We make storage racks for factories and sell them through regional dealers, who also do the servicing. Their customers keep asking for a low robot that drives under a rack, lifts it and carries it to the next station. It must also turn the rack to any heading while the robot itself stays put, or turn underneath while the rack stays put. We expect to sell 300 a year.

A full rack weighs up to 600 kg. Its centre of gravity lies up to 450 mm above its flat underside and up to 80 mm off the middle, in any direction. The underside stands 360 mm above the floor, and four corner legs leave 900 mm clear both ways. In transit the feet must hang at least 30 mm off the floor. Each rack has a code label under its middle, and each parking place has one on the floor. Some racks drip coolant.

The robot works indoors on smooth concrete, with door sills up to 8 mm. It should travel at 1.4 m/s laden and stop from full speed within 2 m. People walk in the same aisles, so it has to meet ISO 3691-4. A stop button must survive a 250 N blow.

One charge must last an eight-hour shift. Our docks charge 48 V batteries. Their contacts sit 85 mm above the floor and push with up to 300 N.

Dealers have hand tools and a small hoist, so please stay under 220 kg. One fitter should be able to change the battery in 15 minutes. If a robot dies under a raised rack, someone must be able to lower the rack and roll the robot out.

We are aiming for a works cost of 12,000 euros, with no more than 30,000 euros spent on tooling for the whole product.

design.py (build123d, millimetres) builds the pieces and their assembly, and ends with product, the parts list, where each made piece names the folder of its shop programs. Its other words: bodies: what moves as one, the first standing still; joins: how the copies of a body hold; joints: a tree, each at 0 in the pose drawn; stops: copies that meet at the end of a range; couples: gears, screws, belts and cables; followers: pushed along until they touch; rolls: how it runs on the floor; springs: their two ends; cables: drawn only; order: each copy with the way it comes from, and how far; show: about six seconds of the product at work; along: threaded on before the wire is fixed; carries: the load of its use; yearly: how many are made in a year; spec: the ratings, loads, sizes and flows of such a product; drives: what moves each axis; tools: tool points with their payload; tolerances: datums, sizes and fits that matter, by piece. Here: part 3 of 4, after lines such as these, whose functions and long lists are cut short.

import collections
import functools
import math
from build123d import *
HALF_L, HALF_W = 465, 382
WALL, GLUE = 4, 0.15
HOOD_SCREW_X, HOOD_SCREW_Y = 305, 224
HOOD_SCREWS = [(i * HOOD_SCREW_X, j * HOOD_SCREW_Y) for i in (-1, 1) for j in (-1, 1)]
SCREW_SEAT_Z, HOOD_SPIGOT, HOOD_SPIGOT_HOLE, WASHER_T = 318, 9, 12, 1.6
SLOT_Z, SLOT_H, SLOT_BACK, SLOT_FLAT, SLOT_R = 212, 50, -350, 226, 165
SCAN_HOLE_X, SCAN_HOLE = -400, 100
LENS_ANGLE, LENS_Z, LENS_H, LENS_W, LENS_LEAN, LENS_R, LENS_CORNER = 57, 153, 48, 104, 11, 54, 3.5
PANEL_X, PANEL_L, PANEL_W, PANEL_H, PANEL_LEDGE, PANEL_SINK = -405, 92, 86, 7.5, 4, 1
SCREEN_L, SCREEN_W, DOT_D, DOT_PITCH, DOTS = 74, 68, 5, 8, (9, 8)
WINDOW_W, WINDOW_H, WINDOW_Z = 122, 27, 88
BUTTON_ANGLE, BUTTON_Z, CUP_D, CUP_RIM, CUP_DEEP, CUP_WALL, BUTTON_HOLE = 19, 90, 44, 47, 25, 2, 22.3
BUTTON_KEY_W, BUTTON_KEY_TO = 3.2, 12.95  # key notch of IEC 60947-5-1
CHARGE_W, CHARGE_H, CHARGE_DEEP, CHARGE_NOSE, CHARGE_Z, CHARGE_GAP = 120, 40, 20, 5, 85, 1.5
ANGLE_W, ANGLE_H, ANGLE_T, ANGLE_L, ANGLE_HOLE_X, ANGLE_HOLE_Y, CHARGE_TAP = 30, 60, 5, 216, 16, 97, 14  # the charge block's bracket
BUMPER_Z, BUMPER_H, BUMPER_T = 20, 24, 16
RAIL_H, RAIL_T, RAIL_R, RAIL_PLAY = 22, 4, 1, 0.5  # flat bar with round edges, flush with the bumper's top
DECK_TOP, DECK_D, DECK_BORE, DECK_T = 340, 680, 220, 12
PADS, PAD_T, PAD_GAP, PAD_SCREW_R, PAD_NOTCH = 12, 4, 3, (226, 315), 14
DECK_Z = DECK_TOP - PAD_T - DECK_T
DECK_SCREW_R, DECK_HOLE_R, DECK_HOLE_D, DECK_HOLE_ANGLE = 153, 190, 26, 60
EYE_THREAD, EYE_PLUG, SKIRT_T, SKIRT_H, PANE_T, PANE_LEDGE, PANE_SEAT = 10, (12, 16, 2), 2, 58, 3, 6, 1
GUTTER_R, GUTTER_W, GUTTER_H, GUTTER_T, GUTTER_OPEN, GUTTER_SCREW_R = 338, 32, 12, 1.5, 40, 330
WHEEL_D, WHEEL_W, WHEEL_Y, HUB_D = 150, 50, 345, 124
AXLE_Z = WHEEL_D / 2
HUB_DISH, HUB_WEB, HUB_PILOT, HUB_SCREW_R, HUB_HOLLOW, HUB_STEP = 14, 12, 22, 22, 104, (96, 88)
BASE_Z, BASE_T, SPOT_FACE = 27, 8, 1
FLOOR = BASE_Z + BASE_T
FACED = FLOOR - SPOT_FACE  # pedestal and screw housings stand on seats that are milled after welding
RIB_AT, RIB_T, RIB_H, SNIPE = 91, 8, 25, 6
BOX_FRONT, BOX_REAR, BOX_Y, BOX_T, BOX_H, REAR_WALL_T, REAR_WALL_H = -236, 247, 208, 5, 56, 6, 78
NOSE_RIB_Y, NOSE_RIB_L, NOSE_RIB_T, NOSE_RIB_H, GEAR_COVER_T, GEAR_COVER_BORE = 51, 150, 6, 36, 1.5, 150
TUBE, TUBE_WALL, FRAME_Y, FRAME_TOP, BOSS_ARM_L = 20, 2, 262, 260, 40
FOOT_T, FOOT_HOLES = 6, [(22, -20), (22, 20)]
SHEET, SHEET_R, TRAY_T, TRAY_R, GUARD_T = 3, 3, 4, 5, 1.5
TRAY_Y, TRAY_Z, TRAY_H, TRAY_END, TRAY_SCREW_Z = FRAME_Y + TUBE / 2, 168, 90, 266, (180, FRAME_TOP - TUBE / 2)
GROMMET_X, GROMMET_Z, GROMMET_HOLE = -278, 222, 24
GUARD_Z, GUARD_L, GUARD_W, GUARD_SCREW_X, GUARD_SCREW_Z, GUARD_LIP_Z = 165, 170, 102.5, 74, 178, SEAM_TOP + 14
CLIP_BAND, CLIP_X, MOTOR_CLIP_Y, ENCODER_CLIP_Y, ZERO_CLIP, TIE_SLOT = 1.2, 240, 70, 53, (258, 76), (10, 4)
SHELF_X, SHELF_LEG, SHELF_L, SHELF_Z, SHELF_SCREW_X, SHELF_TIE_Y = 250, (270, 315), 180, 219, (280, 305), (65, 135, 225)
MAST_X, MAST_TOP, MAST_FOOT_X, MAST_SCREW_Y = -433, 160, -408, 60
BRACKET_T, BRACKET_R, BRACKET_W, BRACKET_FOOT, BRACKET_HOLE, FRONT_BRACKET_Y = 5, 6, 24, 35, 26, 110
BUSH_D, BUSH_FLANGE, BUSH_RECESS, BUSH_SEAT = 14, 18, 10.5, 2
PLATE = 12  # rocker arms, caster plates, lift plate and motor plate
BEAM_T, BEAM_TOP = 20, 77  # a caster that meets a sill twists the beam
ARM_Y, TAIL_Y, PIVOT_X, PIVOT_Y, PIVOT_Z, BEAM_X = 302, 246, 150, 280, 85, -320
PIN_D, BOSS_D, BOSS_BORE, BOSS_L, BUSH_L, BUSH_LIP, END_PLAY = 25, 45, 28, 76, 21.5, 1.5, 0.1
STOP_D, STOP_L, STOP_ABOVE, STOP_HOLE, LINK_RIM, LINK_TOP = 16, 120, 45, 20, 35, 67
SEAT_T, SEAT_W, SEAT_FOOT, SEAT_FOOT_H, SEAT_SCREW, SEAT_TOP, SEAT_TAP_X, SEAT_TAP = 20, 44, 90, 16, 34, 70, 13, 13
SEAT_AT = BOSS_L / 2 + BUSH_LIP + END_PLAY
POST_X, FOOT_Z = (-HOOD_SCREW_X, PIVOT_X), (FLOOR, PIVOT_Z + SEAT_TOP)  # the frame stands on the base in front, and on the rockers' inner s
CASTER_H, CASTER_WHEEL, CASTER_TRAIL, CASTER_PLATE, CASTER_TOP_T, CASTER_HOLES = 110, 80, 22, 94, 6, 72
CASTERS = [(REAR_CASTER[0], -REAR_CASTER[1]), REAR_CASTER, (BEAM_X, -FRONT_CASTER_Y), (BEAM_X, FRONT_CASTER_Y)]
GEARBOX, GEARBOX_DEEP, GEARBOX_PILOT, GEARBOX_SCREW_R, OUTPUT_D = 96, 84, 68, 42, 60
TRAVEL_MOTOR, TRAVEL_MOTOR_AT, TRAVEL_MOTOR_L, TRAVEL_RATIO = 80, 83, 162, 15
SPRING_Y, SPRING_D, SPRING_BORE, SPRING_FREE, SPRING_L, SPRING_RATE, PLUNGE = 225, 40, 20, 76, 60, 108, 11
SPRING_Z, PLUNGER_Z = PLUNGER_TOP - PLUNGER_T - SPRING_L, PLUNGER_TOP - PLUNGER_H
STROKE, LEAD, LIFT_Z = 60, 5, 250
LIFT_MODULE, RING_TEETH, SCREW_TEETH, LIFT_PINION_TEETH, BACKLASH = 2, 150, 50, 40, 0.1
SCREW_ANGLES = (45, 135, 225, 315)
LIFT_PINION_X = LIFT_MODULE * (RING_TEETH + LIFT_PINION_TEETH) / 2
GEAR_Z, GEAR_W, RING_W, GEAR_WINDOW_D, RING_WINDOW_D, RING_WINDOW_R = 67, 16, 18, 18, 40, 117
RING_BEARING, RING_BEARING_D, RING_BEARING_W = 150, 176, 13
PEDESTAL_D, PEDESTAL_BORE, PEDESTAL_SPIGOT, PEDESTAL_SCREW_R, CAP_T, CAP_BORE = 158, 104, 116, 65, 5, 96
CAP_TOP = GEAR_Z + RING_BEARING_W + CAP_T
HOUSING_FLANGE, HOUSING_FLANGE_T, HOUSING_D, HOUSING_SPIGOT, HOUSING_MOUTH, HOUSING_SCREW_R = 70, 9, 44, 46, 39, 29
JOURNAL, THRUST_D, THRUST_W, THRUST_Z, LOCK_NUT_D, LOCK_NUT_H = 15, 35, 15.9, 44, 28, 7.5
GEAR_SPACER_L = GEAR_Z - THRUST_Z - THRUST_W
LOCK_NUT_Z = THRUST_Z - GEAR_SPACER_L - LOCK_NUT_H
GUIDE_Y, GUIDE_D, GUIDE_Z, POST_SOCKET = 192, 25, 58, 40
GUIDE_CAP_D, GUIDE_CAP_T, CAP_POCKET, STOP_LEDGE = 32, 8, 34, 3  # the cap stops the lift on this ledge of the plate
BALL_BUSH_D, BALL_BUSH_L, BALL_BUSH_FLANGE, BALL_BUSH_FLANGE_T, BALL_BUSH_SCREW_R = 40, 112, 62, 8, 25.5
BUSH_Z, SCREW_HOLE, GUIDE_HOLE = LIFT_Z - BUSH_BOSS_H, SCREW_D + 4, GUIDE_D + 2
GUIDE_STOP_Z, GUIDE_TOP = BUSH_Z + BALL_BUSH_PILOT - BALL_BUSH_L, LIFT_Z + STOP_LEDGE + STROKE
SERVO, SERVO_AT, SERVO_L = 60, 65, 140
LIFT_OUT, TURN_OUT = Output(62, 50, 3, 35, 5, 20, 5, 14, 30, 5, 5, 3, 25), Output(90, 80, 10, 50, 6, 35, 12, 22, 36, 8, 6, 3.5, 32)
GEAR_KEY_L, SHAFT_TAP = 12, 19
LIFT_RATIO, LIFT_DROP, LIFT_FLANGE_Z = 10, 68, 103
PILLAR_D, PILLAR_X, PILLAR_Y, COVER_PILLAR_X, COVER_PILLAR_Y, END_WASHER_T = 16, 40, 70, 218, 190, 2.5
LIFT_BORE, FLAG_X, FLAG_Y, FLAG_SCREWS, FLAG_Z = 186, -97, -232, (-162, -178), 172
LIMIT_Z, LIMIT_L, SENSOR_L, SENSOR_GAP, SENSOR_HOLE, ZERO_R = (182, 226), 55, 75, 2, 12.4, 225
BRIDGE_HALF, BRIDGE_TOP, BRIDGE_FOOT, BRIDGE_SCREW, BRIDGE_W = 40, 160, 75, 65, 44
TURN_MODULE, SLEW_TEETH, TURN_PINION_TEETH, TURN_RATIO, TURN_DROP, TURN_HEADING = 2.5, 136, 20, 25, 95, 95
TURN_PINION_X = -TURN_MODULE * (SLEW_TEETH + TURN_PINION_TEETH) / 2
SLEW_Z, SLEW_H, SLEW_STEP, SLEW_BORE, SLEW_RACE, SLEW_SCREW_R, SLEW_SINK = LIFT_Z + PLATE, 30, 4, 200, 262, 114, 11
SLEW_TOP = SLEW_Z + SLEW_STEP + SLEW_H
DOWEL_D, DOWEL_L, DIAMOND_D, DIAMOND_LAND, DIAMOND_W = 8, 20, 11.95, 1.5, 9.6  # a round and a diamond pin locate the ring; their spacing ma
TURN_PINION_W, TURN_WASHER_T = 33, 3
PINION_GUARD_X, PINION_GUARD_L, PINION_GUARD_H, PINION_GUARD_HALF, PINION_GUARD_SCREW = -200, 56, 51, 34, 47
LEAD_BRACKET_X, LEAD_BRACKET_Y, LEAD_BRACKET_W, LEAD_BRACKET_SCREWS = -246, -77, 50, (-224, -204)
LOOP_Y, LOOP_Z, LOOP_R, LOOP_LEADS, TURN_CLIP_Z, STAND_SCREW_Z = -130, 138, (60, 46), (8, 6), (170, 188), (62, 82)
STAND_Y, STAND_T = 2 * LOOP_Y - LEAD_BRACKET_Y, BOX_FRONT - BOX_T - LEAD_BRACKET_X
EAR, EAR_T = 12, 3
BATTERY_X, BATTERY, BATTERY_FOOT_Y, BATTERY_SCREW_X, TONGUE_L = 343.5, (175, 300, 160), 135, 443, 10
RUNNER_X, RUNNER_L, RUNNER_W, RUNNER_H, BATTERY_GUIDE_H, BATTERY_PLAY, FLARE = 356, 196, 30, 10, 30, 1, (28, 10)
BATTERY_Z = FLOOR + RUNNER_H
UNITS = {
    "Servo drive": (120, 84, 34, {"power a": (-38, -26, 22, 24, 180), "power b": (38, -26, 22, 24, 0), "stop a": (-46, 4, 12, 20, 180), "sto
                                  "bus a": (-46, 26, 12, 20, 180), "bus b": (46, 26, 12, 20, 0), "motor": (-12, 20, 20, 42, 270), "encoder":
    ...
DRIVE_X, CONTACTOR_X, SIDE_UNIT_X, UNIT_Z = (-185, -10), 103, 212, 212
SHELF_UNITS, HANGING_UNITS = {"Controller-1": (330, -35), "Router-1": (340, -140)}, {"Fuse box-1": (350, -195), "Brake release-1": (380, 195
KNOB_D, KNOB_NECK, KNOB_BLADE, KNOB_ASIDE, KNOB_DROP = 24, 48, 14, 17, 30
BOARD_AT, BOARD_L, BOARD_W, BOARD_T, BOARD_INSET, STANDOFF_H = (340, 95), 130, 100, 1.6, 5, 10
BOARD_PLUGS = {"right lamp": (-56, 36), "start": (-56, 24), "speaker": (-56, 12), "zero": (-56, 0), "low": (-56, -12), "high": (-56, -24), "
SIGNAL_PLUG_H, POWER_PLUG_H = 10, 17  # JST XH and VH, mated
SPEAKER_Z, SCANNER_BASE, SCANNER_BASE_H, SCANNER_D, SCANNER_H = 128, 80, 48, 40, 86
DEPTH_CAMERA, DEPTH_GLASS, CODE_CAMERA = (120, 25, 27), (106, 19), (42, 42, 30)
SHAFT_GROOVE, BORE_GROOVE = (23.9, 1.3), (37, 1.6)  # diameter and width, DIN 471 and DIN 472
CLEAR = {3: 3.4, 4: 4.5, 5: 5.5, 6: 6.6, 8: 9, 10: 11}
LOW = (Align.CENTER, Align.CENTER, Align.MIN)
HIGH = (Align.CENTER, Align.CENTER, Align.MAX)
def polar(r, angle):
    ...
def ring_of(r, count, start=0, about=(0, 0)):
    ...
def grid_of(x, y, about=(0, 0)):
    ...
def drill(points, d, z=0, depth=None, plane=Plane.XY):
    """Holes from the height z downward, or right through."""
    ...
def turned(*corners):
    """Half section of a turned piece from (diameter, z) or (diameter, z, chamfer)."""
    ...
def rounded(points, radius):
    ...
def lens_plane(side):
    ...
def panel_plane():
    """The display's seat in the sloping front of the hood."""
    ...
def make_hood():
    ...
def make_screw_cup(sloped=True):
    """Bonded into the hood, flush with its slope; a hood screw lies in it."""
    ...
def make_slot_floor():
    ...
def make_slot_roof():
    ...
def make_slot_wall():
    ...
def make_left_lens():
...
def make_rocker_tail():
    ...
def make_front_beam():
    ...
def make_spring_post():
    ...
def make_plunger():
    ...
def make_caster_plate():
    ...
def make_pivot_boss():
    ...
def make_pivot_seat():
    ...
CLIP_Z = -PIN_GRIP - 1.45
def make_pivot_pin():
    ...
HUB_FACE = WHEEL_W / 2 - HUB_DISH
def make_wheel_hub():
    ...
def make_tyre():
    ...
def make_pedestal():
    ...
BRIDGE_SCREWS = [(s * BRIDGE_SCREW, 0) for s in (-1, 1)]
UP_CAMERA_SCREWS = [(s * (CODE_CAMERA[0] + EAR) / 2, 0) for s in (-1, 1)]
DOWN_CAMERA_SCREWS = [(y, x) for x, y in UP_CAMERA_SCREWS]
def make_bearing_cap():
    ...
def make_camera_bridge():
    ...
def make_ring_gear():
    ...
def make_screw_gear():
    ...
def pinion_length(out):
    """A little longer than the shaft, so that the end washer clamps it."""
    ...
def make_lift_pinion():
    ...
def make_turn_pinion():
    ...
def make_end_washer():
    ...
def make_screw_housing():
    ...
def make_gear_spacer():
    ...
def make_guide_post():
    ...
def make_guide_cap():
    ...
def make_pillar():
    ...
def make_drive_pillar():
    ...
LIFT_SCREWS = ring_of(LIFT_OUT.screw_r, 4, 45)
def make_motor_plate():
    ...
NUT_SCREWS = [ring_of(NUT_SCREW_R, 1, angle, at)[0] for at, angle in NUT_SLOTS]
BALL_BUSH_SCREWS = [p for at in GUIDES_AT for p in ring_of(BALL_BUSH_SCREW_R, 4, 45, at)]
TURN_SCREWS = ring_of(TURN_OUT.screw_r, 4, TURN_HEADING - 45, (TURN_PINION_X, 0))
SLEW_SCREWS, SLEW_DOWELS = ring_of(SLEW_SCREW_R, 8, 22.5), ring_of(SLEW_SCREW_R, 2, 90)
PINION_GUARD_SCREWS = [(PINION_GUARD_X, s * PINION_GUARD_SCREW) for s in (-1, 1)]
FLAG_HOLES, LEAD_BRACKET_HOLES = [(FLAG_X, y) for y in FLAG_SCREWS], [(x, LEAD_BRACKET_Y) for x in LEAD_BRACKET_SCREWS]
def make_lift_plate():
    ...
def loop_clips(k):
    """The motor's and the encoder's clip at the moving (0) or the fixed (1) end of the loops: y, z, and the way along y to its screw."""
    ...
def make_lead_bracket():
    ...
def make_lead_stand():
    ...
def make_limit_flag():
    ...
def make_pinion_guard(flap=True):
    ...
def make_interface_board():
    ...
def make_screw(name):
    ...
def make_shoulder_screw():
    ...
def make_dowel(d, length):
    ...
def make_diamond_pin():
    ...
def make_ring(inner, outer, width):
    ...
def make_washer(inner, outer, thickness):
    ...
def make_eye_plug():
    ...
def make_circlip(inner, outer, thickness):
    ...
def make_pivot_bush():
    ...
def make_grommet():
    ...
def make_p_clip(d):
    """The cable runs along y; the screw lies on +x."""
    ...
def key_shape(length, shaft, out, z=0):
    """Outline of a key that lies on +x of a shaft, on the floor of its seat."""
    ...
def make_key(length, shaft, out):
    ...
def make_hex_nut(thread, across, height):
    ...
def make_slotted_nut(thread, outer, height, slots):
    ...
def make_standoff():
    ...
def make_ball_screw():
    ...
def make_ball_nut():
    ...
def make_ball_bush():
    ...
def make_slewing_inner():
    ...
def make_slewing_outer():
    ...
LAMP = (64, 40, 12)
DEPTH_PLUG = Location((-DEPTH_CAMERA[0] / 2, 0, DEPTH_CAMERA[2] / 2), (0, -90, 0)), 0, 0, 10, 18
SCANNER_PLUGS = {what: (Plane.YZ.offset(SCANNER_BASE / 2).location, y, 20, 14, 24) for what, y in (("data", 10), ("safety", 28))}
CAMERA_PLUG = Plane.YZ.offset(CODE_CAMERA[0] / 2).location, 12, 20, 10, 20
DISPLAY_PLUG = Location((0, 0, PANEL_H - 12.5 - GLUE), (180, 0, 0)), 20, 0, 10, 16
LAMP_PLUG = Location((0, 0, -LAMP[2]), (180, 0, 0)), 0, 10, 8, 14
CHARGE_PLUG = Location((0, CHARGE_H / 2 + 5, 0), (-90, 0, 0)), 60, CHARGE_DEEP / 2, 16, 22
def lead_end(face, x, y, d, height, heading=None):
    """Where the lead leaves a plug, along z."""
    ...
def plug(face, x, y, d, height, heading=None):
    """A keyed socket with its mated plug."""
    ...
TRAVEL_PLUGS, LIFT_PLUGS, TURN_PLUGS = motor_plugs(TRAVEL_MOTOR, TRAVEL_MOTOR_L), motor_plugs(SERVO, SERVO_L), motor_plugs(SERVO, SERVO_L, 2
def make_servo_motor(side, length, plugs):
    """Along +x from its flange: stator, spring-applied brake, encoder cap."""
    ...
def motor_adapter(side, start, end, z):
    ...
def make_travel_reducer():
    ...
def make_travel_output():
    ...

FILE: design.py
def make_angle_reducer(drop, out):
    with BuildPart() as case:
        with BuildSketch():
            RectangleRounded(out.flange, out.flange, 4)
        extrude(amount=-14)
        Cylinder(out.pilot / 2 - 0.02, out.pilot_h, align=LOW)
        Cylinder(out.flange / 2 - 2, drop - SERVO / 2, align=HIGH)
        with Locations((0, 0, -drop)):
            Box(SERVO, SERVO, SERVO)
        motor_adapter(SERVO, SERVO / 2, SERVO_AT, -drop)
        drill([(0, 0)], out.collar + 0.2, out.pilot_h, out.pilot_h + 27)
        drill(ring_of(out.screw_r, 4, 45), out.thread, 0, 14)
    return case.part


def key_height(out):
    return out.shoulder + out.length / 2


def make_reducer_shaft(out):
    tip, d = out.shoulder + out.length, out.d - 0.01
    with BuildPart() as shaft:
        revolve(turned((0, -26.9), (out.collar, -26.9), (out.collar, out.shoulder), (d, out.shoulder), (d, tip, 0.5), (0, tip)), Axis.Z)
        extrude(key_shape(out.key_l, out.d, out, key_height(out)), out.key, mode=Mode.SUBTRACT)
        drill([(0, 0)], out.tap, tip, SHAFT_TAP)
    return shaft.part


def make_caster_top():
    with BuildPart() as top:
        with BuildSketch(Plane.XY.offset(CASTER_H)):
            RectangleRounded(CASTER_PLATE, CASTER_PLATE, 8)
        extrude(amount=-CASTER_TOP_T)
        with Locations((0, 0, CASTER_H)):
            Cylinder(15, 18, align=HIGH)
        drill(grid_of(CASTER_HOLES / 2, CASTER_HOLES / 2), CLEAR[8])
    return top.part


def make_caster_fork():
    head, axle = CASTER_H - CASTER_TOP_T - 0.1, CASTER_WHEEL / 2
    with BuildPart() as fork:
        revolve(turned((0, head - 18), (66, head - 18, 4), (66, head, 1), (30.2, head), (30.2, CASTER_H - 18.1), (0, CASTER_H - 18.1)), Axis.Z)
        extrude(Plane.XZ * rounded([(CASTER_TRAIL - 12, axle - 14), (CASTER_TRAIL + 14, axle - 14), (28, head - 13), (-26, head - 13)], 3), 6.5, both=True)
        drill([(CASTER_TRAIL, axle)], 14.1, plane=Plane.XZ)
    return fork.part


def make_caster_wheels():
    half = [(14, 6.7), (CASTER_WHEEL, 6.7, 2), (CASTER_WHEEL, 28, 2), (CASTER_WHEEL - 19, 28), (CASTER_WHEEL - 21, 25), (0, 25)]
    with BuildPart() as wheels:
        revolve(turned(*[(c[0], -c[1], *c[2:]) for c in half[::-1]], *half), Axis.Z)
    return wheels.part


def cased(length, width, height, thread):
    """A housing on a flange with two ears."""
    with BuildPart(mode=Mode.PRIVATE) as case:
        with BuildSketch():
            RectangleRounded(length, width, 4)
        extrude(amount=height)
        chamfer(case.edges().group_by(Axis.Z)[-1], 1)
        with BuildSketch():
            RectangleRounded(length + 2 * EAR, min(width - 10, 30), 3)
        extrude(amount=EAR_T)
        drill([(s * (length + EAR) / 2, 0) for s in (-1, 1)], CLEAR[thread])
    return case.part


def unit_plugs(name):
    length, width, height, plugs = UNITS[name]
    return {what: (Pos(0, 0, height), *sizes) for what, sizes in plugs.items()}


def make_unit(name):
    length, width, height, _ = UNITS[name]
    with BuildPart() as unit:
        add(cased(length, width, height, 3 if name == "Speaker" else 4))
        if length >= 80:  # cooling ribs on the long sides
            with Locations(*[(x, s * width / 2, 3) for x in range(12 - length // 2, length // 2 - 8, 8) for s in (-1, 1)]):
                Box(3, 6, height - 6, align=LOW, mode=Mode.SUBTRACT)
        for sizes in unit_plugs(name).values():
            plug(*sizes)
    return unit.part


def make_brake_release():
    with BuildPart() as box:  # the knob's long neck ends flush in the rear panel, and its whole blade stands outside
        add(make_unit("Brake release"))
        with Locations(Plane.YZ.offset(UNITS["Brake release"][0] / 2).location * Pos(KNOB_ASIDE, KNOB_DROP)):
            Cylinder(KNOB_D / 2, KNOB_NECK, align=LOW)
            Box(6, KNOB_D - 2, KNOB_NECK + KNOB_BLADE, align=LOW)
        fillet(box.faces().sort_by(Axis.X)[-1].edges(), 2)
    return box.part


BATTERY_BACK = Plane.YZ.offset(BATTERY[0] / 2).location
BATTERY_PLUGS = {"out": (BATTERY_BACK, -60, 123, 22, 24, 180), "charge": (BATTERY_BACK, 0, 120, 16, 27, 0), "key": (BATTERY_BACK, -75, 148, 12, 20, 90), "bus": (BATTERY_BACK, 75, 148, 12, 20, 90)}


def make_battery():
    length, width, height = BATTERY
    front, rear = -length / 2 - TONGUE_L, BATTERY_SCREW_X - BATTERY_X + 9
    with BuildPart() as pack:
        with BuildSketch():
            RectangleRounded(length, width, 6)
        extrude(amount=height)
        chamfer(pack.edges().group_by(Axis.Z)[-1], 2)
        with BuildSketch():  # two feet, whose front ends are tongues
            with Locations(*[((front + rear) / 2, y) for x, y in BATTERY_SCREWS]):
                RectangleRounded(rear - front, RUNNER_W, 4)
        extrude(amount=SHEET)
        drill([(x - BATTERY_X, y) for x, y in BATTERY_SCREWS], CLEAR[6])
        with BuildSketch(Plane.XY.offset(height - 16)):  # handle
            with Locations((length / 2, 0)):
                RectangleRounded(54, 120, 10)
                RectangleRounded(44, 106, 6, mode=Mode.SUBTRACT)
        extrude(amount=10)
        for sizes in BATTERY_PLUGS.values():
            plug(*sizes)
    return pack.part


def make_scanner_base():
    with BuildPart() as base:
        with BuildSketch():
            RectangleRounded(SCANNER_BASE, SCANNER_BASE, 5)
        extrude(amount=SCANNER_BASE_H)
        chamfer(base.edges().group_by(Axis.Z)[-1], 2)
        drill([(x - SCAN_HOLE_X, y) for x, y in SCANNER_SCREWS], 4, 8, 8)
        for sizes in SCANNER_PLUGS.values():
            plug(*sizes)
    return base.part


def make_scanner_head():
    with BuildPart() as head:
        revolve(turned((0, SCANNER_BASE_H), (SCANNER_D + 5, SCANNER_BASE_H), (SCANNER_D + 5, SCANNER_BASE_H + 5, 1), (SCANNER_D - 3, SCANNER_BASE_H + 5), (SCANNER_D, SCANNER_H, 3), (0, SCANNER_H)), Axis.Z)
    return head.part


def depth_glass():
    with BuildSketch(Plane.XY.offset(DEPTH_CAMERA[2]), mode=Mode.PRIVATE) as pane:
        RectangleRounded(*DEPTH_GLASS, 4)
    return pane.sketch


def make_depth_camera():
    length, width, height = DEPTH_CAMERA
    with BuildPart() as case:
        with BuildSketch():
            RectangleRounded(length, width, 6)
        extrude(amount=height)
        extrude(depth_glass(), -1.5, mode=Mode.SUBTRACT)
        drill([(y, 0) for y, z in DEPTH_SCREWS], 4, 9, 9)
        plug(*DEPTH_PLUG)
    return case.part


def make_depth_glass():
    with BuildPart() as pane:
        extrude(depth_glass(), -1.5)
        drill([(x, 0) for x in (-40, -12, 14, 40)], 8, DEPTH_CAMERA[2], 0.4)
    return pane.part


def make_code_camera():
    with BuildPart() as camera:
        add(cased(*CODE_CAMERA, 3))
        height = CODE_CAMERA[2]
        revolve(turned((0, height), (38, height), (38, height + 5), (24, height + 5), (24, height + 18, 1), (18, height + 18), (18, height + 15), (0, height + 15)), Axis.Z)  # light ring and lens
        plug(*CAMERA_PLUG)
    return camera.part


def make_proximity_switch(length):
    with BuildPart() as switch:  # its face lies at z = 0
        revolve(turned((0, -length), (9, -length), (9, 4 - length), (12, 4 - length), (12, 0, 0.5), (0, 0)), Axis.Z)
    return switch.part


def make_display():
    with BuildPart() as display:
        with BuildSketch(Plane.XY.offset(PANEL_H - 2.5 - GLUE)):
            RectangleRounded(SCREEN_L + 6.4, SCREEN_W + 6.4, 3.5)
        extrude(amount=-10)
        with BuildSketch():
            RectangleRounded(SCREEN_L - 0.4, SCREEN_W - 0.4, 3.5)
        extrude(amount=PANEL_H - 0.5)
        with BuildSketch(Plane.XY.offset(PANEL_H - 0.5)):
            with GridLocations(DOT_PITCH, DOT_PITCH, *DOTS):
                Circle(DOT_D / 2)
        extrude(amount=-1.5, mode=Mode.SUBTRACT)
        plug(*DISPLAY_PLUG)
    return display.part


def make_lamp():
    with BuildPart() as lamp:
        with BuildSketch():
            RectangleRounded(LAMP[0], LAMP[1], 2)
        extrude(amount=-LAMP[2])
        with GridLocations(14, 16, 4, 2):
            Cylinder(2.5, 1.5, align=LOW)
        plug(*LAMP_PLUG)
    return lamp.part


def make_button_body():
    with BuildPart() as body:
        revolve(turned((0, -13), (22, -13), (22, 0), (29.5, 0), (29.5, 11, 1), (18.2, 11), (18.2, 5), (0, 5)), Axis.Z)
        Box(BUTTON_KEY_TO - 0.3, BUTTON_KEY_W - 0.2, CUP_WALL - 0.3, align=(Align.MIN, Align.CENTER, Align.MAX))  # lug against turning
    return body.part


def make_mushroom():
    with BuildPart() as head:
        revolve(turned((0, 10), (18, 10), (18, 20), (30, 20, 1), (30, 39), (0, 39)), Axis.Z)
        fillet(head.edges().group_by(Axis.Z)[-1], 5)
    return head.part


def make_key_head():
    with BuildPart() as head:
        revolve(turned((0, 5), (18, 5), (18, 16, 1), (0, 16)), Axis.Z)
        with Locations((0, 0, 16)):
            Box(2.5, 18, 20, align=LOW)
    return head.part


CONTACTS_END = -47


def make_contact_block():
    with BuildPart() as block:
        with Locations((0, 0, -13)):
            Box(29.5, 29.5, 6, align=HIGH)
            Box(20, 38, -CONTACTS_END - 13, align=HIGH)
        fillet(block.edges().filter_by(Axis.Z), 2)
    return block.part


CHARGE_PLATE, PILOT_D = (CHARGE_W / 2 - 18, CHARGE_H - 10), 10

def make_charge_block():
    with BuildPart() as block:
        with BuildSketch():
            RectangleRounded(CHARGE_W + 40, CHARGE_H + 10, 5)
        extrude(amount=-CHARGE_DEEP)
        with BuildSketch():
            RectangleRounded(CHARGE_W, CHARGE_H, 2)
        extrude(amount=CHARGE_NOSE)
        with BuildSketch(Plane.XY.offset(CHARGE_NOSE)):  # the contacts are potted in these pockets
            with GridLocations(CHARGE_W / 2, 0, 2, 1):
                RectangleRounded(*CHARGE_PLATE, 3)
            Circle(PILOT_D / 2)
        extrude(amount=-2, mode=Mode.SUBTRACT)
        drill(CHARGE_SCREWS, 5, CHARGE_TAP - CHARGE_DEEP, CHARGE_TAP)
        plug(*CHARGE_PLUG)
    return block.part


def make_charge_plate():
    with BuildPart() as plate:
        with BuildSketch():
            RectangleRounded(*CHARGE_PLATE, 3)
        extrude(amount=2, both=True)
    return plate.part


# ================================================================ Places
FLIP = Rot(180, 0, 0)
HERE = Location()
SIDES = (-1, 1)  # left, right


def down(points, z, frame=HERE):
    """Places for screws that go in from above."""
    return [frame * Pos(x, y, z) for x, y in points]


def up(points, z, frame=HERE):
    return [place * FLIP for place in down(points, z, frame)]


def upright(y, outward=-1):
    """A plate drawn in x and z, with one face at y."""
    return Plane.XZ.offset(-y).location if outward < 0 else Plane((0, y, 0), x_dir=(-1, 0, 0), z_dir=(0, 1, 0)).location


def mesh_angle(toward, driver_teeth, teeth):
    """How far a gear is turned that meshes, in that direction, with one that has a tooth on +x."""
    pitch = 360 / teeth
    return (toward + 180 - pitch / 2 + toward * driver_teeth / teeth + pitch / 2) % pitch - pitch / 2


def on_tray(side, x, z, out=0):
    return Pos(x, 0, z) * upright(side * (TRAY_Y + TRAY_T + out), side)


PIVOTS = [p.location for p in pivot_planes()]
TRAVEL = [Plane((0, s * ARM_Y, AXLE_Z), x_dir=(-1, 0, 0), z_dir=(0, s, 0)).location for s in SIDES]
TRAVEL_MOTORS = [place * Pos(TRAVEL_MOTOR_AT, 0, -GEARBOX_DEEP / 2) for place in TRAVEL]
WHEELS = [place * Pos(0, 0, WHEEL_Y - ARM_Y) for place in TRAVEL]
SPINDLES = [Location((x, y, 0), mesh_angle(a, RING_TEETH, SCREW_TEETH)) for (x, y), a in zip(SCREWS_AT, SCREW_ANGLES)]
LIFT_DRIVE = Plane((LIFT_PINION_X, 0, LIFT_FLANGE_Z), x_dir=(0, 1, 0), z_dir=(0, 0, -1)).location
LIFT_MOTOR = LIFT_DRIVE * Location((SERVO_AT, 0, -LIFT_DROP), (180, 0, 0))
LIFT_SHAFT = Location((LIFT_PINION_X, 0, LIFT_FLANGE_Z), mesh_angle(0, RING_TEETH, LIFT_PINION_TEETH)) * FLIP
TURN_DRIVE = Location((TURN_PINION_X, 0, LIFT_Z), TURN_HEADING)
TURN_MOTOR = TURN_DRIVE * Location((SERVO_AT, 0, -TURN_DROP), (-90, 0, 0))
TURN_SHAFT = Location((TURN_PINION_X, 0, LIFT_Z), mesh_angle(180, SLEW_TEETH, TURN_PINION_TEETH))
LIFT_PINION_END, TURN_PINION_END = (shaft * Pos(0, 0, out.shoulder + pinion_length(out)) for shaft, out in ((LIFT_SHAFT, LIFT_OUT), (TURN_SHAFT, TURN_OUT)))
MAST_FRONT = Plane((MAST_X, 0, 0), x_dir=(0, -1, 0), z_dir=(-1, 0, 0)).location
DEPTH_PLACE, SPEAKER_PLACE = MAST_FRONT * Pos(0, WINDOW_Z), Plane.YZ.offset(MAST_X + SHEET).location * Pos(0, SPEAKER_Z)
SCANNER_PLACE = Pos(SCAN_HOLE_X, 0, MAST_TOP)
UP_CAMERA, DOWN_CAMERA = Location((0, 0, BRIDGE_TOP)), Location((0, 0, BRIDGE_TOP - SHEET), 90) * FLIP
LIMITS = [Pos(FLAG_X, FLAG_Y - SENSOR_GAP, z) * Rot(-90, 0, 0) for z in LIMIT_Z]
ZERO_SWITCH = Pos(ZERO_R, 0, DECK_Z - 6 - SENSOR_GAP)
DRIVES = [on_tray(s, x, UNIT_Z) for s in SIDES for x in DRIVE_X]
CONTACTORS = [on_tray(s, CONTACTOR_X, UNIT_Z) for s in SIDES]
CONVERTER, SAFETY_RELAY = (on_tray(s, SIDE_UNIT_X, UNIT_Z) for s in SIDES)
ON_SHELF = {**{copy: Pos(*at, SHELF_Z) for copy, at in SHELF_UNITS.items()}, **{copy: Pos(*at, SHELF_Z - TRAY_T) * FLIP for copy, at in HANGING_UNITS.items()}}
BOARD_PLACE = Pos(*BOARD_AT, SHELF_Z + STANDOFF_H)
BATTERY_PLACE = Pos(BATTERY_X, 0, BATTERY_Z)
WHEEL_GUARDS = [Location((0, s * TRAY_Y, GUARD_Z), 90 - 90 * s) for s in SIDES]
MOTOR_CLIPS, ENCODER_CLIPS = ([Location((-CLIP_X, s * (TRAY_Y + y), GUARD_Z), s * turn) for s in SIDES] for y, turn in ((MOTOR_CLIP_Y, 90), (ENCODER_CLIP_Y, -90)))
BRACKET_FRONT = Plane((LEAD_BRACKET_X, 0, 0), x_dir=(0, -1, 0), z_dir=(-1, 0, 0)).location
TURN_CLIPS, STAND_CLIPS = ([BRACKET_FRONT * Location((-y, z, 0), 90 + 90 * way) for y, z, way in loop_clips(k)] for k in (0, 1))
SWITCH_CLIP = Location((*ZERO_CLIP, SHELF_Z), 90)
CHARGE_PLACE = Plane((HALF_L - CHARGE_NOSE, 0, CHARGE_Z), x_dir=(0, 1, 0), z_dir=(1, 0, 0)).location
CUPS = [p.location for p in button_planes()]
BUTTONS = [cup * Pos(0, 0, -CUP_DEEP) for cup in CUPS]
LAMPS = [lens_plane(s).location * Pos(0, SLOT_Z - WALL - LAMP[1] / 2 - LENS_Z - LENS_H / 2, -12) for s in SIDES]
PAD_PLACES = [Location((0, 0, DECK_TOP - PAD_T), DECK_HOLE_ANGLE + 360 / PADS * k) for k in range(PADS)]
CASTER_SCREWS = [p for at in CASTERS for p in grid_of(CASTER_HOLES / 2, CASTER_HOLES / 2, at)]

# Each kind of screw: its standard, and its places. Screws and shaft nuts in metal go in with medium threadlocker.
SCREWS = {
    "Post screw": ("ISO10642 M10x50", up(GUIDES_AT, BASE_Z)),
    "Pedestal screw": ("ISO4762 M6x60", down(PEDESTAL_SCREWS, CAP_TOP)),
    "Housing screw": ("ISO4762 M6x16", down(HOUSING_SCREWS, FACED + HOUSING_FLANGE_T)),
    "Lift reducer screw": ("ISO4762 M5x20", up(LIFT_SCREWS, LIFT_FLANGE_Z - PLATE, Pos(LIFT_PINION_X, 0))),
    "Lift pinion screw": ("ISO4762 M5x20", [LIFT_PINION_END * Pos(0, 0, END_WASHER_T)]),
    "Gear cover screw": ("ISO4762 M6x65", down(COVER_PILLARS, FLOOR + BOX_H + GEAR_COVER_T)),
    "Pillar screw": ("ISO4762 M6x20", down(PILLARS, LIFT_FLANGE_Z)),
    "Pillar foot screw": ("ISO10642 M6x16", up(PILLARS, BASE_Z)),
    "Stand screw": ("ISO4762 M5x10", down([(-y, z) for y, z in STAND_SCREWS], 0, BRACKET_FRONT)),
    "Gearbox screw": ("ISO4762 M6x25", [p for place in TRAVEL for p in down(GEARBOX_SCREWS, PLATE, place)]),
    "Wheel screw": ("ISO4762 M8x25", [p for place in WHEELS for p in down(ring_of(HUB_SCREW_R, 6), HUB_FACE, place)]),
    "Caster screw": ("ISO4762 M8x16", up(CASTER_SCREWS, CASTER_H - CASTER_TOP_T)),
    "Seat screw": ("ISO4762 M8x25", down(SEAT_SCREWS, FLOOR + SEAT_FOOT_H)),
    "Camera screw": ("ISO4762 M3x6", down(UP_CAMERA_SCREWS, BRIDGE_TOP + EAR_T) + up(DOWN_CAMERA_SCREWS, BRIDGE_TOP - SHEET - EAR_T)),
    "Bridge screw": ("ISO4762 M5x8", down(BRIDGE_SCREWS, CAP_TOP + SHEET)),
    "Base screw": ("ISO4762 M6x12", down(MAST_SCREWS + FORK_SCREWS, FLOOR + SHEET) + down(BRACKET_SCREWS, FLOOR + BRACKET_T)),
    "Battery screw": ("ISO4762 M6x12", down(BATTERY_SCREWS, BATTERY_Z + SHEET)),
    "Scanner screw": ("ISO4762 M4x10", up(SCANNER_SCREWS, MAST_TOP - SHEET)),
    "Depth camera screw": ("ISO4762 M4x10", down(DEPTH_SCREWS, MAST_X + SHEET, Plane.YZ.location)),
    "Speaker screw": ("ISO4762 M3x6", down(ears("Speaker", (0, 0)), EAR_T, SPEAKER_PLACE)),
    "Ball bush screw": ("ISO4762 M5x20", up(BALL_BUSH_SCREWS, BUSH_Z - BALL_BUSH_FLANGE_T)),
    "Turn reducer screw": ("ISO10642 M6x25", down(TURN_SCREWS, SLEW_Z)),
    "Turn pinion screw": ("ISO4762 M8x20", [TURN_PINION_END * Pos(0, 0, TURN_WASHER_T)]),
    "Pinion guard screw": ("ISO4762 M4x10", down(PINION_GUARD_SCREWS, SLEW_Z + GUARD_T)),
    "Flag screw": ("ISO4762 M5x12", down(FLAG_HOLES, SLEW_Z + SHEET) + up(LEAD_BRACKET_HOLES, LIFT_Z - SHEET)),
    "Nut screw": ("ISO4762 M6x20", down(NUT_SCREWS, SLEW_Z + WASHER_T)),
    "Guide cap screw": ("ISO10642 M8x25", down(GUIDES_AT, GUIDE_TOP + GUIDE_CAP_T)),
    "Slewing screw": ("ISO4762 M8x30", down(SLEW_SCREWS, SLEW_Z + SLEW_H - SLEW_SINK)),
    "Foot screw": ("ISO4762 M6x16", down(FOOT_SCREWS, FLOOR + FOOT_T) + [p for place in rear_foot_places() for p in down(REAR_FOOT_HOLES, FOOT_T, place)]),
    "Drive screw": ("ISO4762 M4x8", [on_tray(s, x, z, EAR_T) for s in SIDES for x, z in TRAY_UNIT_SCREWS]),
    "Guard screw": ("ISO4762 M4x8", [on_tray(s, x, z, -TRAY_T - SHEET) * FLIP for s in SIDES for x, z in GUARD_SCREWS]),
    "Clip screw": ("ISO4762 M4x6", [place * Pos(CLIP_SCREW[d], 0, 2 * CLIP_BAND) for k in (0, 1) for place, d in ((MOTOR_CLIPS[k], 10), (ENCODER_CLIPS[k], 6))]
                   + [place * Pos(CLIP_SCREW[d], 0, 2 * CLIP_BAND) for place, d in zip([SWITCH_CLIP, *TURN_CLIPS, *STAND_CLIPS], (4, *LOOP_LEADS, *LOOP_LEADS))]),
    "Tray screw": ("TAPPING 4.8x13", [on_tray(s, x, z) for s in SIDES for x, z in TRAY_SCREWS]),
    "Shelf unit screw": ("ISO4762 M4x8", down(SHELF_UNIT_SCREWS, SHELF_Z + EAR_T) + up(HANGING_SCREWS, SHELF_Z - TRAY_T - EAR_T)),
    "Board screw": ("ISO4762 M3x6", down(BOARD_HOLES, BOARD_T, BOARD_PLACE)),
    "Shelf screw": ("TAPPING 4.8x13", [on_tray(s, x, FRAME_TOP - TUBE / 2) for s in SIDES for x in SHELF_SCREW_X]),
    "Gutter screw": ("TAPPING 4.8x13", down(GUTTER_SCREWS, FRAME_TOP + GUTTER_T)),
    "Charge screw": ("ISO10642 M5x16", up(CHARGE_SCREWS, -CHARGE_DEEP - ANGLE_T, CHARGE_PLACE)),
    "Charge bracket screw": ("ISO4762 M6x12", down(ANGLE_SCREWS, FLOOR + ANGLE_T)),
    "Cover screw": ("ISO7380 M5x8", [p.location * Pos(0, 0, -BUSH_SEAT) for p in cover_screw_planes()]),
    "Hood screw": ("ISO7380 M6x12", down(HOOD_SCREWS, SCREW_SEAT_Z + WASHER_T)),
    "Zero mark screw": ("ISO4762 M6x10", up([(ZERO_R, 0)], DECK_Z)),
    "Spacer screw": ("ISO10642 M5x20", down(INNER_SCREWS, DECK_Z + DECK_T - 0.1)),
    "Deck screw": ("ISO10642 M6x50", down(DECK_SCREWS, DECK_Z + DECK_T - 0.1)),
    "Pad screw": ("ISO10642 M4x12", [p for place in PAD_PLACES for p in down(pad_screws(), PAD_T - 0.1, place)]),
}


def at(places, piece):
    return [place * piece for place in places]


def screws(kind):
    return at(SCREWS[kind][1], make_screw(SCREWS[kind][0]))


if __name__ == "__main__":
    turned_round = [HERE, Rot(0, 0, 180)]
    cup, mushroom, button_body, contact_block = make_button_cup(), make_mushroom(), make_button_body(), make_contact_block()
    assembly = Compound(children=[
        Pos(0, 0, BASE_Z) * make_base(),  # Base-1
        *at([Pos(0, 0, FLOOR) * upright(y) for y in (-BOX_Y, BOX_Y + BOX_T)], make_side_wall()),  # Side wall
        Pos(BOX_FRONT - BOX_T, 0, FLOOR) * Plane.YZ.location * make_front_wall(),  # Front wall-1
        Pos(BOX_REAR, 0, FLOOR) * Plane.YZ.location * make_rear_wall(),  # Rear wall-1
        *at([Location((0, s * GUIDE_Y, FLOOR), 90 - 90 * s) for s in SIDES], make_post_socket()),  # Post socket
        *at([Pos(BOX_FRONT - BOX_T, 0, FLOOR) * upright(s * NOSE_RIB_Y + NOSE_RIB_T / 2) for s in SIDES], make_nose_rib()),  # Nose rib
        *at([Pos(s * RIB_AT - RIB_T / 2, 0, FLOOR) * Plane.YZ.location for s in SIDES], make_cross_rib()),  # Cross rib
        *at([Pos(0, 0, FLOOR) * upright(s * RIB_AT + RIB_T / 2) for s in SIDES], make_long_rib()),  # Long rib
        *at(down([(RUNNER_X, y) for x, y in BATTERY_SCREWS], FLOOR), make_battery_runner()),  # Battery runner
        *at([Location((RUNNER_X, s * (BATTERY[1] / 2 + BATTERY_PLAY + SHEET / 2), FLOOR + BATTERY_GUIDE_H / 2), (90 - 90 * s, 0, 0)) for s in SIDES], make_battery_guide()),  # Battery guide
        *at([Pos(0, 0, BUMPER_Z + BUMPER_H - RAIL_H / 2) * turn * over for turn in turned_round for over in (HERE, FLIP)], make_bumper_rail()),  # Bumper rail
        *at([Pos(0, 0, BUMPER_Z) * turn for turn in turned_round], make_bumper()),  # Bumper strip
        *at(foot_places(), make_foot()),  # Frame foot
        *at([Location((POST_X[0], s * FRAME_Y, FOOT_Z[0] + FOOT_T), 90 + 90 * s) for s in SIDES], make_post()),  # Frame post
        *at(rear_foot_places(), make_rear_foot()),  # Rear foot
        *at([Location((POST_X[1], s * FRAME_Y, FOOT_Z[1] + FOOT_T), 90 + 90 * s) for s in SIDES], make_rear_post()),  # Rear post
        *at([Plane((-HOOD_SCREW_X - TUBE / 2, s * FRAME_Y, FRAME_TOP - TUBE / 2), x_dir=(0, 0, s), z_dir=(1, 0, 0)).location for s in SIDES], make_side_rail()),  # Side rail
        Pos(-HOOD_SCREW_X, FRAME_Y - TUBE / 2, FRAME_TOP - TUBE / 2) * Rot(90, 0, 0) * make_cross_rail(),  # Cross rail-1
        *at([Pos(HOOD_SCREW_X, s * (FRAME_Y - TUBE / 2), FRAME_TOP - TUBE / 2) * Rot(90 * s, 0, 0) for s in SIDES], make_boss_arm()),  # Boss arm
        *at(down(HOOD_SCREWS, FRAME_TOP), make_hood_boss()),  # Hood boss
        *screws("Foot screw"),  # Foot screw

        *at([upright(-ARM_Y), upright(ARM_Y + PLATE)], make_rocker_arm()),  # Rocker arm
        *at([Pos(PIVOT_X, 0, PIVOT_Z) * upright(y) for y in (-TAIL_Y, TAIL_Y + PLATE)], make_rocker_tail()),  # Rocker tail
        PIVOTS[2] * Pos(0, 0, -BEAM_T / 2) * make_front_beam(),  # Front beam-1
        *at(down(CASTERS, CASTER_H), make_caster_plate()),  # Caster plate
        *at(PIVOTS, make_pivot_boss()),  # Pivot boss
        *at([p * turn * Pos(0, 0, BOSS_L / 2) for p in PIVOTS for turn in (HERE, FLIP)], make_pivot_bush()),  # Pivot bush
        *at([p * turn * Pos(0, 0, SEAT_AT) for p in PIVOTS for turn in (HERE, Rot(0, 180, 0))], make_pivot_seat()),  # Pivot seat
        *at(PIVOTS, make_pivot_pin()),  # Pivot pin
        *at([p * Pos(0, 0, CLIP_Z + 0.05) for p in PIVOTS], make_circlip(SHAFT_GROOVE[0], 31, 1.2)),  # Pin circlip
        *at([p * Pos(0, STOP_ABOVE, -STOP_L / 2) for p in PIVOTS], make_dowel(STOP_D, STOP_L)),  # Stop pin
        *screws("Seat screw"),  # Seat screw
        *at(down(SPRINGS_AT, FLOOR), make_spring_post()),  # Spring post
        *at(down(SPRINGS_AT, SPRING_Z), make_washer(SPRING_BORE, SPRING_D, SPRING_L)),  # Beam spring
        *at(down(SPRINGS_AT, PLUNGER_Z), make_plunger()),  # Plunger
        *at(up(SPRINGS_AT, PLUNGER_Z), make_shoulder_screw()),  # Shoulder screw
        *at(down(CASTERS, 0), make_caster_top()),  # Caster top
        *at(down(CASTERS, 0), make_caster_fork()),  # Caster fork
        *at([p * Location((CASTER_TRAIL, 0, CASTER_WHEEL / 2), (90, 0, 0)) for p in down(CASTERS, 0)], make_caster_wheels()),  # Caster wheels
        *screws("Caster screw"),  # Caster screw
        *at(TRAVEL, make_travel_reducer()),  # Travel reducer
        *at(TRAVEL_MOTORS, make_servo_motor(TRAVEL_MOTOR, TRAVEL_MOTOR_L, TRAVEL_PLUGS)),  # Travel motor
        *at(TRAVEL, make_travel_output()),  # Travel output
        *screws("Gearbox screw"),  # Gearbox screw
        *at(WHEELS, make_wheel_hub()),  # Wheel hub
        *at(WHEELS, make_tyre()),  # Tyre
        *screws("Wheel screw"),  # Wheel screw

        Pos(0, 0, FACED) * make_pedestal(),  # Pedestal-1
        Pos(0, 0, GEAR_Z) * make_ring(RING_BEARING, 160, RING_BEARING_W),  # Gear bearing inner-1
        Pos(0, 0, GEAR_Z) * make_ring(160.4, RING_BEARING_D, RING_BEARING_W),  # Gear bearing outer-1
        Pos(0, 0, GEAR_Z - 1) * make_ring_gear(),  # Ring gear-1
        Pos(0, 0, CAP_TOP - CAP_T) * make_bearing_cap(),  # Bearing cap-1
        *screws("Pedestal screw"),  # Pedestal screw
        *at(down(SCREWS_AT, FACED), make_screw_housing()),  # Screw housing
        *at(down(SCREWS_AT, THRUST_Z), make_ring(26, THRUST_D, THRUST_W)),  # Thrust bearing outer
        *at(down(SCREWS_AT, THRUST_Z), make_ring(JOURNAL, 25.6, THRUST_W)),  # Thrust bearing inner
        *at(down(SCREWS_AT, THRUST_Z + THRUST_W + 0.05), make_circlip(30, BORE_GROOVE[0], 1.5)),  # Bore circlip
        *at(down(SCREWS_AT, THRUST_Z + THRUST_W) + down(SCREWS_AT, THRUST_Z - GEAR_SPACER_L), make_gear_spacer()),  # Gear spacer
        *at(down(SCREWS_AT, LOCK_NUT_Z), make_slotted_nut(JOURNAL, LOCK_NUT_D, LOCK_NUT_H, 4)),  # Lock nut
        *at(SPINDLES, make_ball_screw()),  # Ball screw
        *at([p * Pos(0, 0, GEAR_Z + GEAR_W / 2) for p in SPINDLES], make_key(GEAR_KEY_L, JOURNAL, LIFT_OUT)),  # Gear key
        *at([p * Pos(0, 0, GEAR_Z) for p in SPINDLES], make_screw_gear()),  # Screw gear
        *at([Location((x, y, LIFT_Z), a) for (x, y), a in zip(SCREWS_AT, SCREW_ANGLES)], make_ball_nut()),  # Ball nut
        *screws("Housing screw"),  # Housing screw
        *at(down(COVER_PILLARS, FLOOR), make_pillar()),  # Pillar
        *at(down(PILLARS, FLOOR), make_drive_pillar()),  # Drive pillar
        *screws("Pillar foot screw"),  # Pillar foot screw
        Pos(0, 0, FLOOR + BOX_H) * make_gear_cover(),  # Gear cover-1
        *screws("Gear cover screw"),  # Gear cover screw
        Pos(LIFT_PINION_X, 0, LIFT_FLANGE_Z - PLATE) * make_motor_plate(),  # Motor plate-1
        LIFT_DRIVE * make_angle_reducer(LIFT_DROP, LIFT_OUT),  # Lift reducer-1
        LIFT_MOTOR * make_servo_motor(SERVO, SERVO_L, LIFT_PLUGS),  # Lift motor-1
        LIFT_SHAFT * make_reducer_shaft(LIFT_OUT),  # Lift shaft-1
        LIFT_SHAFT * Pos(0, 0, LIFT_OUT.shoulder) * make_lift_pinion(),  # Lift pinion-1
        LIFT_SHAFT * Pos(0, 0, key_height(LIFT_OUT)) * make_key(LIFT_OUT.key_l, LIFT_OUT.d, LIFT_OUT),  # Pinion key-1
        LIFT_PINION_END * make_end_washer(),  # End washer-1
        *screws("Lift pinion screw"),  # Lift pinion screw
        *screws("Lift reducer screw"),  # Lift reducer screw
        *screws("Pillar screw"),  # Pillar screw
        *at(down(GUIDES_AT, GUIDE_Z), make_guide_post()),  # Guide post
        *screws("Post screw"),  # Post screw
        *at(down(GUIDES_AT, GUIDE_TOP), make_guide_cap()),  # Guide cap
        *screws("Guide cap screw"),  # Guide cap screw
        Pos(0, 0, LIFT_Z) * make_lift_plate(),  # Lift plate-1
        *at(down(GUIDES_AT, BUSH_Z), make_ball_bush()),  # Ball bush
        *screws("Ball bush screw"),  # Ball bush screw
        *at(down(NUT_SCREWS, SLEW_Z), make_washer(6.4, 12, WASHER_T)),  # Nut washer
        *screws("Nut screw"),  # Nut screw
        Pos(FLAG_X, 0, SLEW_Z) * make_limit_flag(),  # Limit flag-1
        Pos(0, LEAD_BRACKET_Y, 0) * make_lead_bracket(),  # Lead bracket-1
        *screws("Flag screw"),  # Flag screw
        Pos(LEAD_BRACKET_X, STAND_Y, 0) * Plane.YZ.location * make_lead_stand(),  # Lead stand-1
        *screws("Stand screw"),  # Stand screw

        TURN_DRIVE * make_angle_reducer(TURN_DROP, TURN_OUT),  # Turn reducer-1
        TURN_MOTOR * make_servo_motor(SERVO, SERVO_L, TURN_PLUGS),  # Turn motor-1
        TURN_SHAFT * make_reducer_shaft(TURN_OUT),  # Turn shaft-1
        TURN_SHAFT * Pos(0, 0, TURN_OUT.shoulder) * make_turn_pinion(),  # Turn pinion-1
        TURN_SHAFT * Pos(0, 0, key_height(TURN_OUT)) * make_key(TURN_OUT.key_l, TURN_OUT.d, TURN_OUT),  # Turn key-1
        TURN_PINION_END * make_washer(9, 28, TURN_WASHER_T),  # Turn washer-1
        *screws("Turn pinion screw"),  # Turn pinion screw
        *screws("Turn reducer screw"),  # Turn reducer screw
        Pos(PINION_GUARD_X, 0, SLEW_Z) * make_pinion_guard(),  # Pinion guard-1
        *screws("Pinion guard screw"),  # Pinion guard screw
        Pos(*SLEW_DOWELS[0], SLEW_Z - DOWEL_L / 2) * make_dowel(DOWEL_D, DOWEL_L),  # Slewing dowel-1
        Pos(*SLEW_DOWELS[1], SLEW_Z - DOWEL_L / 2) * make_diamond_pin(),  # Diamond pin-1
        Pos(0, 0, SLEW_Z) * make_slewing_inner(),  # Slewing inner ring-1
        Pos(0, 0, SLEW_TOP - SLEW_H) * make_slewing_outer(),  # Slewing outer ring-1
        *screws("Slewing screw"),  # Slewing screw
        Pos(0, 0, SLEW_TOP) * make_spacer_ring(),  # Spacer ring-1
        Pos(0, 0, SLEW_TOP + PANE_SEAT) * make_deck_pane(),  # Deck pane-1
        Pos(0, 0, DECK_Z) * make_deck(),  # Deck-1
        Pos(0, 0, DECK_Z - SKIRT_H) * make_deck_skirt(),  # Deck skirt-1
        *at(down(EYES, DECK_Z + DECK_T), make_eye_plug()),  # Eye plug
        *screws("Spacer screw"),  # Spacer screw
        *screws("Zero mark screw"),  # Zero mark screw
        *screws("Deck screw"),  # Deck screw
        *at(PAD_PLACES[0::3], make_leading_pad()),  # Leading pad
        *at(PAD_PLACES[1::3], make_plain_pad()),  # Plain pad
        *at(PAD_PLACES[2::3], make_trailing_pad()),  # Trailing pad
        *screws("Pad screw"),  # Pad screw

        Pos(0, 0, CAP_TOP) * make_camera_bridge(),  # Camera bridge-1

        *at([UP_CAMERA, DOWN_CAMERA], make_code_camera()),  # Code camera
        *screws("Camera screw"),  # Camera screw
        *screws("Bridge screw"),  # Bridge screw
        HERE * make_sensor_mast(),  # Sensor mast-1
        SCANNER_PLACE * make_scanner_base(),  # Scanner base-1
        SCANNER_PLACE * make_scanner_head(),  # Scanner head-1
        *screws("Scanner screw"),  # Scanner screw
        DEPTH_PLACE * make_depth_camera(),  # Depth camera-1
        DEPTH_PLACE * make_depth_glass(),  # Depth camera glass-1
        *screws("Depth camera screw"),  # Depth camera screw
        SPEAKER_PLACE * make_unit("Speaker"),  # Speaker-1
        *screws("Speaker screw"),  # Speaker screw
        *at(LIMITS, make_proximity_switch(LIMIT_L)),  # Limit switch
        ZERO_SWITCH * make_proximity_switch(SENSOR_L),  # Proximity switch-1
        *at([on_tray(-1, FLAG_X, z, out) for z in LIMIT_Z for out in (-TRAY_T - 4, 0)] + down([(ZERO_R, 0)], LIFT_Z - 4) + down([(ZERO_R, 0)], SLEW_Z), make_hex_nut(12, 17, 4)),  # Switch nut
        BATTERY_PLACE * make_battery(),  # Battery-1
        BATTERY_PLACE * Pos(0, 0, BATTERY[2]) * make_battery_pad(),  # Battery pad-1
        *screws("Battery screw"),  # Battery screw
        *screws("Base screw"),  # Base screw
        *at([upright(-TRAY_Y), upright(TRAY_Y + TRAY_T)], make_drive_tray()),  # Drive tray
        on_tray(-1, GROMMET_X, GROMMET_Z) * make_grommet(),  # Grommet-1
        *at(WHEEL_GUARDS, make_wheel_guard()),  # Wheel guard
        *screws("Guard screw"),  # Guard screw
        *at(MOTOR_CLIPS, make_p_clip(10)),  # Motor lead clip
        *at([*ENCODER_CLIPS, TURN_CLIPS[1], STAND_CLIPS[1]], make_p_clip(6)),  # Encoder lead clip
        *at([TURN_CLIPS[0], STAND_CLIPS[0]], make_p_clip(8)),  # Turn lead clip
        SWITCH_CLIP * make_p_clip(4),  # Switch lead clip-1
        *screws("Clip screw"),  # Clip screw
        *at(DRIVES, make_unit("Servo drive")),  # Servo drive
        *at(CONTACTORS, make_unit("Contactor")),  # Contactor
        SAFETY_RELAY * make_unit("Safety relay"),  # Safety relay-1
        CONVERTER * make_unit("Converter"),  # Converter-1
        *screws("Drive screw"),  # Drive screw
        *screws("Tray screw"),  # Tray screw
        HERE * make_shelf(),  # Shelf-1
        ON_SHELF["Controller-1"] * make_unit("Controller"),  # Controller-1
        ON_SHELF["Router-1"] * make_unit("Router"),  # Router-1
        ON_SHELF["Fuse box-1"] * make_unit("Fuse box"),  # Fuse box-1
        ON_SHELF["Brake release-1"] * make_brake_release(),  # Brake release-1
        *screws("Shelf unit screw"),  # Shelf unit screw
        *at(down(STANDOFFS, SHELF_Z), make_standoff()),  # Standoff
        BOARD_PLACE * make_interface_board(),  # Interface board-1
        *screws("Board screw"),  # Board screw
        *screws("Shelf screw"),  # Shelf screw
        Pos(0, 0, FRAME_TOP) * make_gutter(),  # Gutter-1
        *screws("Gutter screw"),  # Gutter screw

        *at(bracket_places()[:4] + bracket_places()[6:], make_cover_bracket()),  # Cover bracket
        *at(bracket_places()[4:6], make_panel_bracket()),  # Panel bracket
        *at(fork_places(), make_button_fork()),  # Button fork
        HERE * make_band(),  # Band-1
        MAST_FRONT * Pos(0, WINDOW_Z, HALF_L - WALL + MAST_X) * make_window_frame(),  # Window frame-1
        HERE * make_rear_panel(),  # Rear panel-1
        *at([p.location for p in cover_screw_planes()], make_cover_bush()),  # Cover bush
        *screws("Cover screw"),  # Cover screw
        *at(CUPS[::3], cup),  # Stop cup
        *at(CUPS[1:3], cup),  # Button cup
        *at(BUTTONS[::3], button_body),  # Stop body
        *at(BUTTONS[::3], mushroom),  # Stop head
        *at(BUTTONS[::3], contact_block),  # Stop contacts
        BUTTONS[1] * button_body,  # Start body-1
        BUTTONS[1] * mushroom,  # Start head-1
        BUTTONS[1] * contact_block,  # Start contacts-1
        BUTTONS[2] * button_body,  # Key switch body-1
        BUTTONS[2] * make_key_head(),  # Key switch head-1
        BUTTONS[2] * contact_block,  # Key switch contacts-1
        *at([p * Pos(0, 0, -CUP_WALL - 6) for p in BUTTONS], make_slotted_nut(22, 29, 6, 6)),  # Button nut
        Pos(ANGLE_X, 0, FLOOR) * Plane.XZ.location * make_charge_bracket(),  # Charge bracket-1
        *screws("Charge bracket screw"),  # Charge bracket screw
        CHARGE_PLACE * make_charge_block(),  # Charge block-1
        CHARGE_PLACE * Pos(-CHARGE_W / 4, 0, CHARGE_NOSE) * make_charge_plate(),  # Plus contact-1
        CHARGE_PLACE * Pos(CHARGE_W / 4, 0, CHARGE_NOSE) * make_charge_plate(),  # Minus contact-1
        CHARGE_PLACE * Pos(0, 0, CHARGE_NOSE - 2) * make_dowel(PILOT_D, 4),  # Pilot contact-1
        *screws("Charge screw"),  # Charge screw
        HERE * make_hood(),  # Hood-1
        Pos(0, 0, SLOT_Z + SLOT_H) * make_slot_roof(),  # Slot roof-1
        Pos(0, 0, SLOT_Z + GLUE) * make_slot_wall(),  # Slot wall-1
        Pos(0, 0, SLOT_Z - WALL) * make_slot_floor(),  # Slot floor-1
        lens_plane(-1).location * make_left_lens(),  # Left lens-1
        lens_plane(1).location * make_right_lens(),  # Right lens-1
        *at(LAMPS, make_lamp()),  # Lamp
        panel_plane().location * make_bezel(),  # Bezel-1
        panel_plane().location * make_display(),  # Display-1
        *at([Pos(x, y, SCREW_SEAT_Z) * Rot(0, 0, math.degrees(math.atan2(y, x))) for x, y in HOOD_SCREWS], make_screw_cup()),  # Screw cup
        *at(down(HOOD_SCREWS, SCREW_SEAT_Z), make_washer(6.4, 18, WASHER_T)),  # Hood washer
        *screws("Hood screw"),  # Hood screw
    ])


# ================================================================ Cables
def way_of(place, local=(0, 0, 1)):
    return list((place * Pos(*local)).position - place.position)


def terminal(place, body="chassis"):
    """A cable leaves that place along its z."""
    return body, place.position, Vector(way_of(place))


def ends(place, plugs, body="chassis"):
    return {what: terminal(place * lead_end(*sizes), body) for what, sizes in plugs.items()}


def clipped(place, d, way, body="chassis"):
    """The P-clip at which a slack loop ends; the fixed run leaves it that way."""
    return body, (place * Pos(0, 0, d / 2 + CLIP_BAND)).position - Vector(way) * 8, Vector(way)


def hanging(moving, fixed, z):
    """A service loop: a free half circle below the height z, between an upright leg from the lift table and one to the chassis. It rolls up by half the stroke."""
    start, end, rise = Vector(moving.X, moving.Y, z), Vector(fixed.X, fixed.Y, z), Vector(0, 0, 1)
    across, r = (end - start).normalized(), (end - start).length / 2
    return [("lift table", (start + end) / 2 - (across * c + rise * s) * r, across * s - rise * c) for c, s in (polar(1, angle) for angle in (0, 45, 90))]


def looped(plug, clip):
    """From a travel motor's plug round a half circle to its clip; the rocker moves the plug 18 up and down."""
    middle = (plug[1] + clip[1]) / 2
    return [plug, ("chassis", Vector(clip[1].X - (clip[1].Z - plug[1].Z) / 2, middle.Y, middle.Z), Vector(0, 0, 1))]


def laid(d, start, runs, end):
    """Straight runs with round bends: "z260" runs to z = 260, a bare "z" to the z of the far plug, "x20,y30" runs aslant."""
    if not runs:  # a short link between plugs that face each other
        return [start, (end[0], end[1], -end[2])]
    r = 3 * d + 2
    last = end[1] + end[2] * r
    corners = [start[1], start[1] + start[2] * r]
    for run in runs.split():
        point = list(corners[-1])
        for step in run.split(","):
            k = "xyz".index(step[0])
            point[k] = float(step[1:] or list(last)[k])
        corners.append(Vector(point))
    corners = [p for p, before in zip([*corners, last, end[1]], [end[1], *corners, last]) if (p - before).length > 0.01]
    through = [start]
    for a, b, c in zip(corners, corners[1:], corners[2:]):
        into, out = (b - a).normalized(), (c - b).normalized()
        half = math.radians(into.get_angle(out)) / 2
        if half > 0.01:
            leg, middle = r * math.tan(half), b + (out - into).normalized() * (r / math.cos(half) - r)
            through += [(start[0], b - into * leg, into), (start[0], middle, (into + out).normalized()), (start[0], b + out * leg, out)]
    through.append((end[0], end[1], -end[2]))
    return [p for p, after in zip(through, through[1:]) if (p[1] - after[1]).length > 2] + through[-1:]


def cable(d, finish, start, runs, end, loop_from=()):
    """loop_from: the points on a moving body, from which a free loop leads to the start."""
    through = [*loop_from, *laid(d, start, runs, end)]
    return {"d": d, "finish": finish, "through": [[body, [round(v, 2) for v in point], [round(v, 3) for v in way]] for body, point, way in through]}


POWER, MOTOR_LEAD, FEEDBACK, SIGNAL, BUS, SAFETY = "#b3261e rubber", "#e2701a rubber", "#2f8f4e rubber", "black rubber", "#6a3d9a rubber", "#d9c21a rubber"
LEFT_DRIVE, TURN_AMPLIFIER, RIGHT_DRIVE, LIFT_AMPLIFIER = (ends(place, unit_plugs("Servo drive")) for place in DRIVES)
LEFT_CONTACTOR, RIGHT_CONTACTOR = (ends(place, unit_plugs("Contactor")) for place in CONTACTORS)
CONTROLLER, ROUTER, FUSES, RELEASE = (ends(place, unit_plugs(copy.rpartition("-")[0])) for copy, place in ON_SHELF.items())
RELAY, SUPPLY, SPEAKER = (ends(place, unit_plugs(name)) for place, name in ((SAFETY_RELAY, "Safety relay"), (CONVERTER, "Converter"), (SPEAKER_PLACE, "Speaker")))
PACK, SCANNER = ends(BATTERY_PLACE, BATTERY_PLUGS), ends(SCANNER_PLACE, SCANNER_PLUGS)
BOARD = {what: terminal(BOARD_PLACE * Pos(x, y, BOARD_T + (POWER_PLUG_H if what in ("supply", "controller") else SIGNAL_PLUG_H))) for what, (x, y) in BOARD_PLUGS.items()}
LEFT_MOTOR, RIGHT_MOTOR = (ends(place, TRAVEL_PLUGS, body) for place, body in zip(TRAVEL_MOTORS, ("left rocker", "right rocker")))
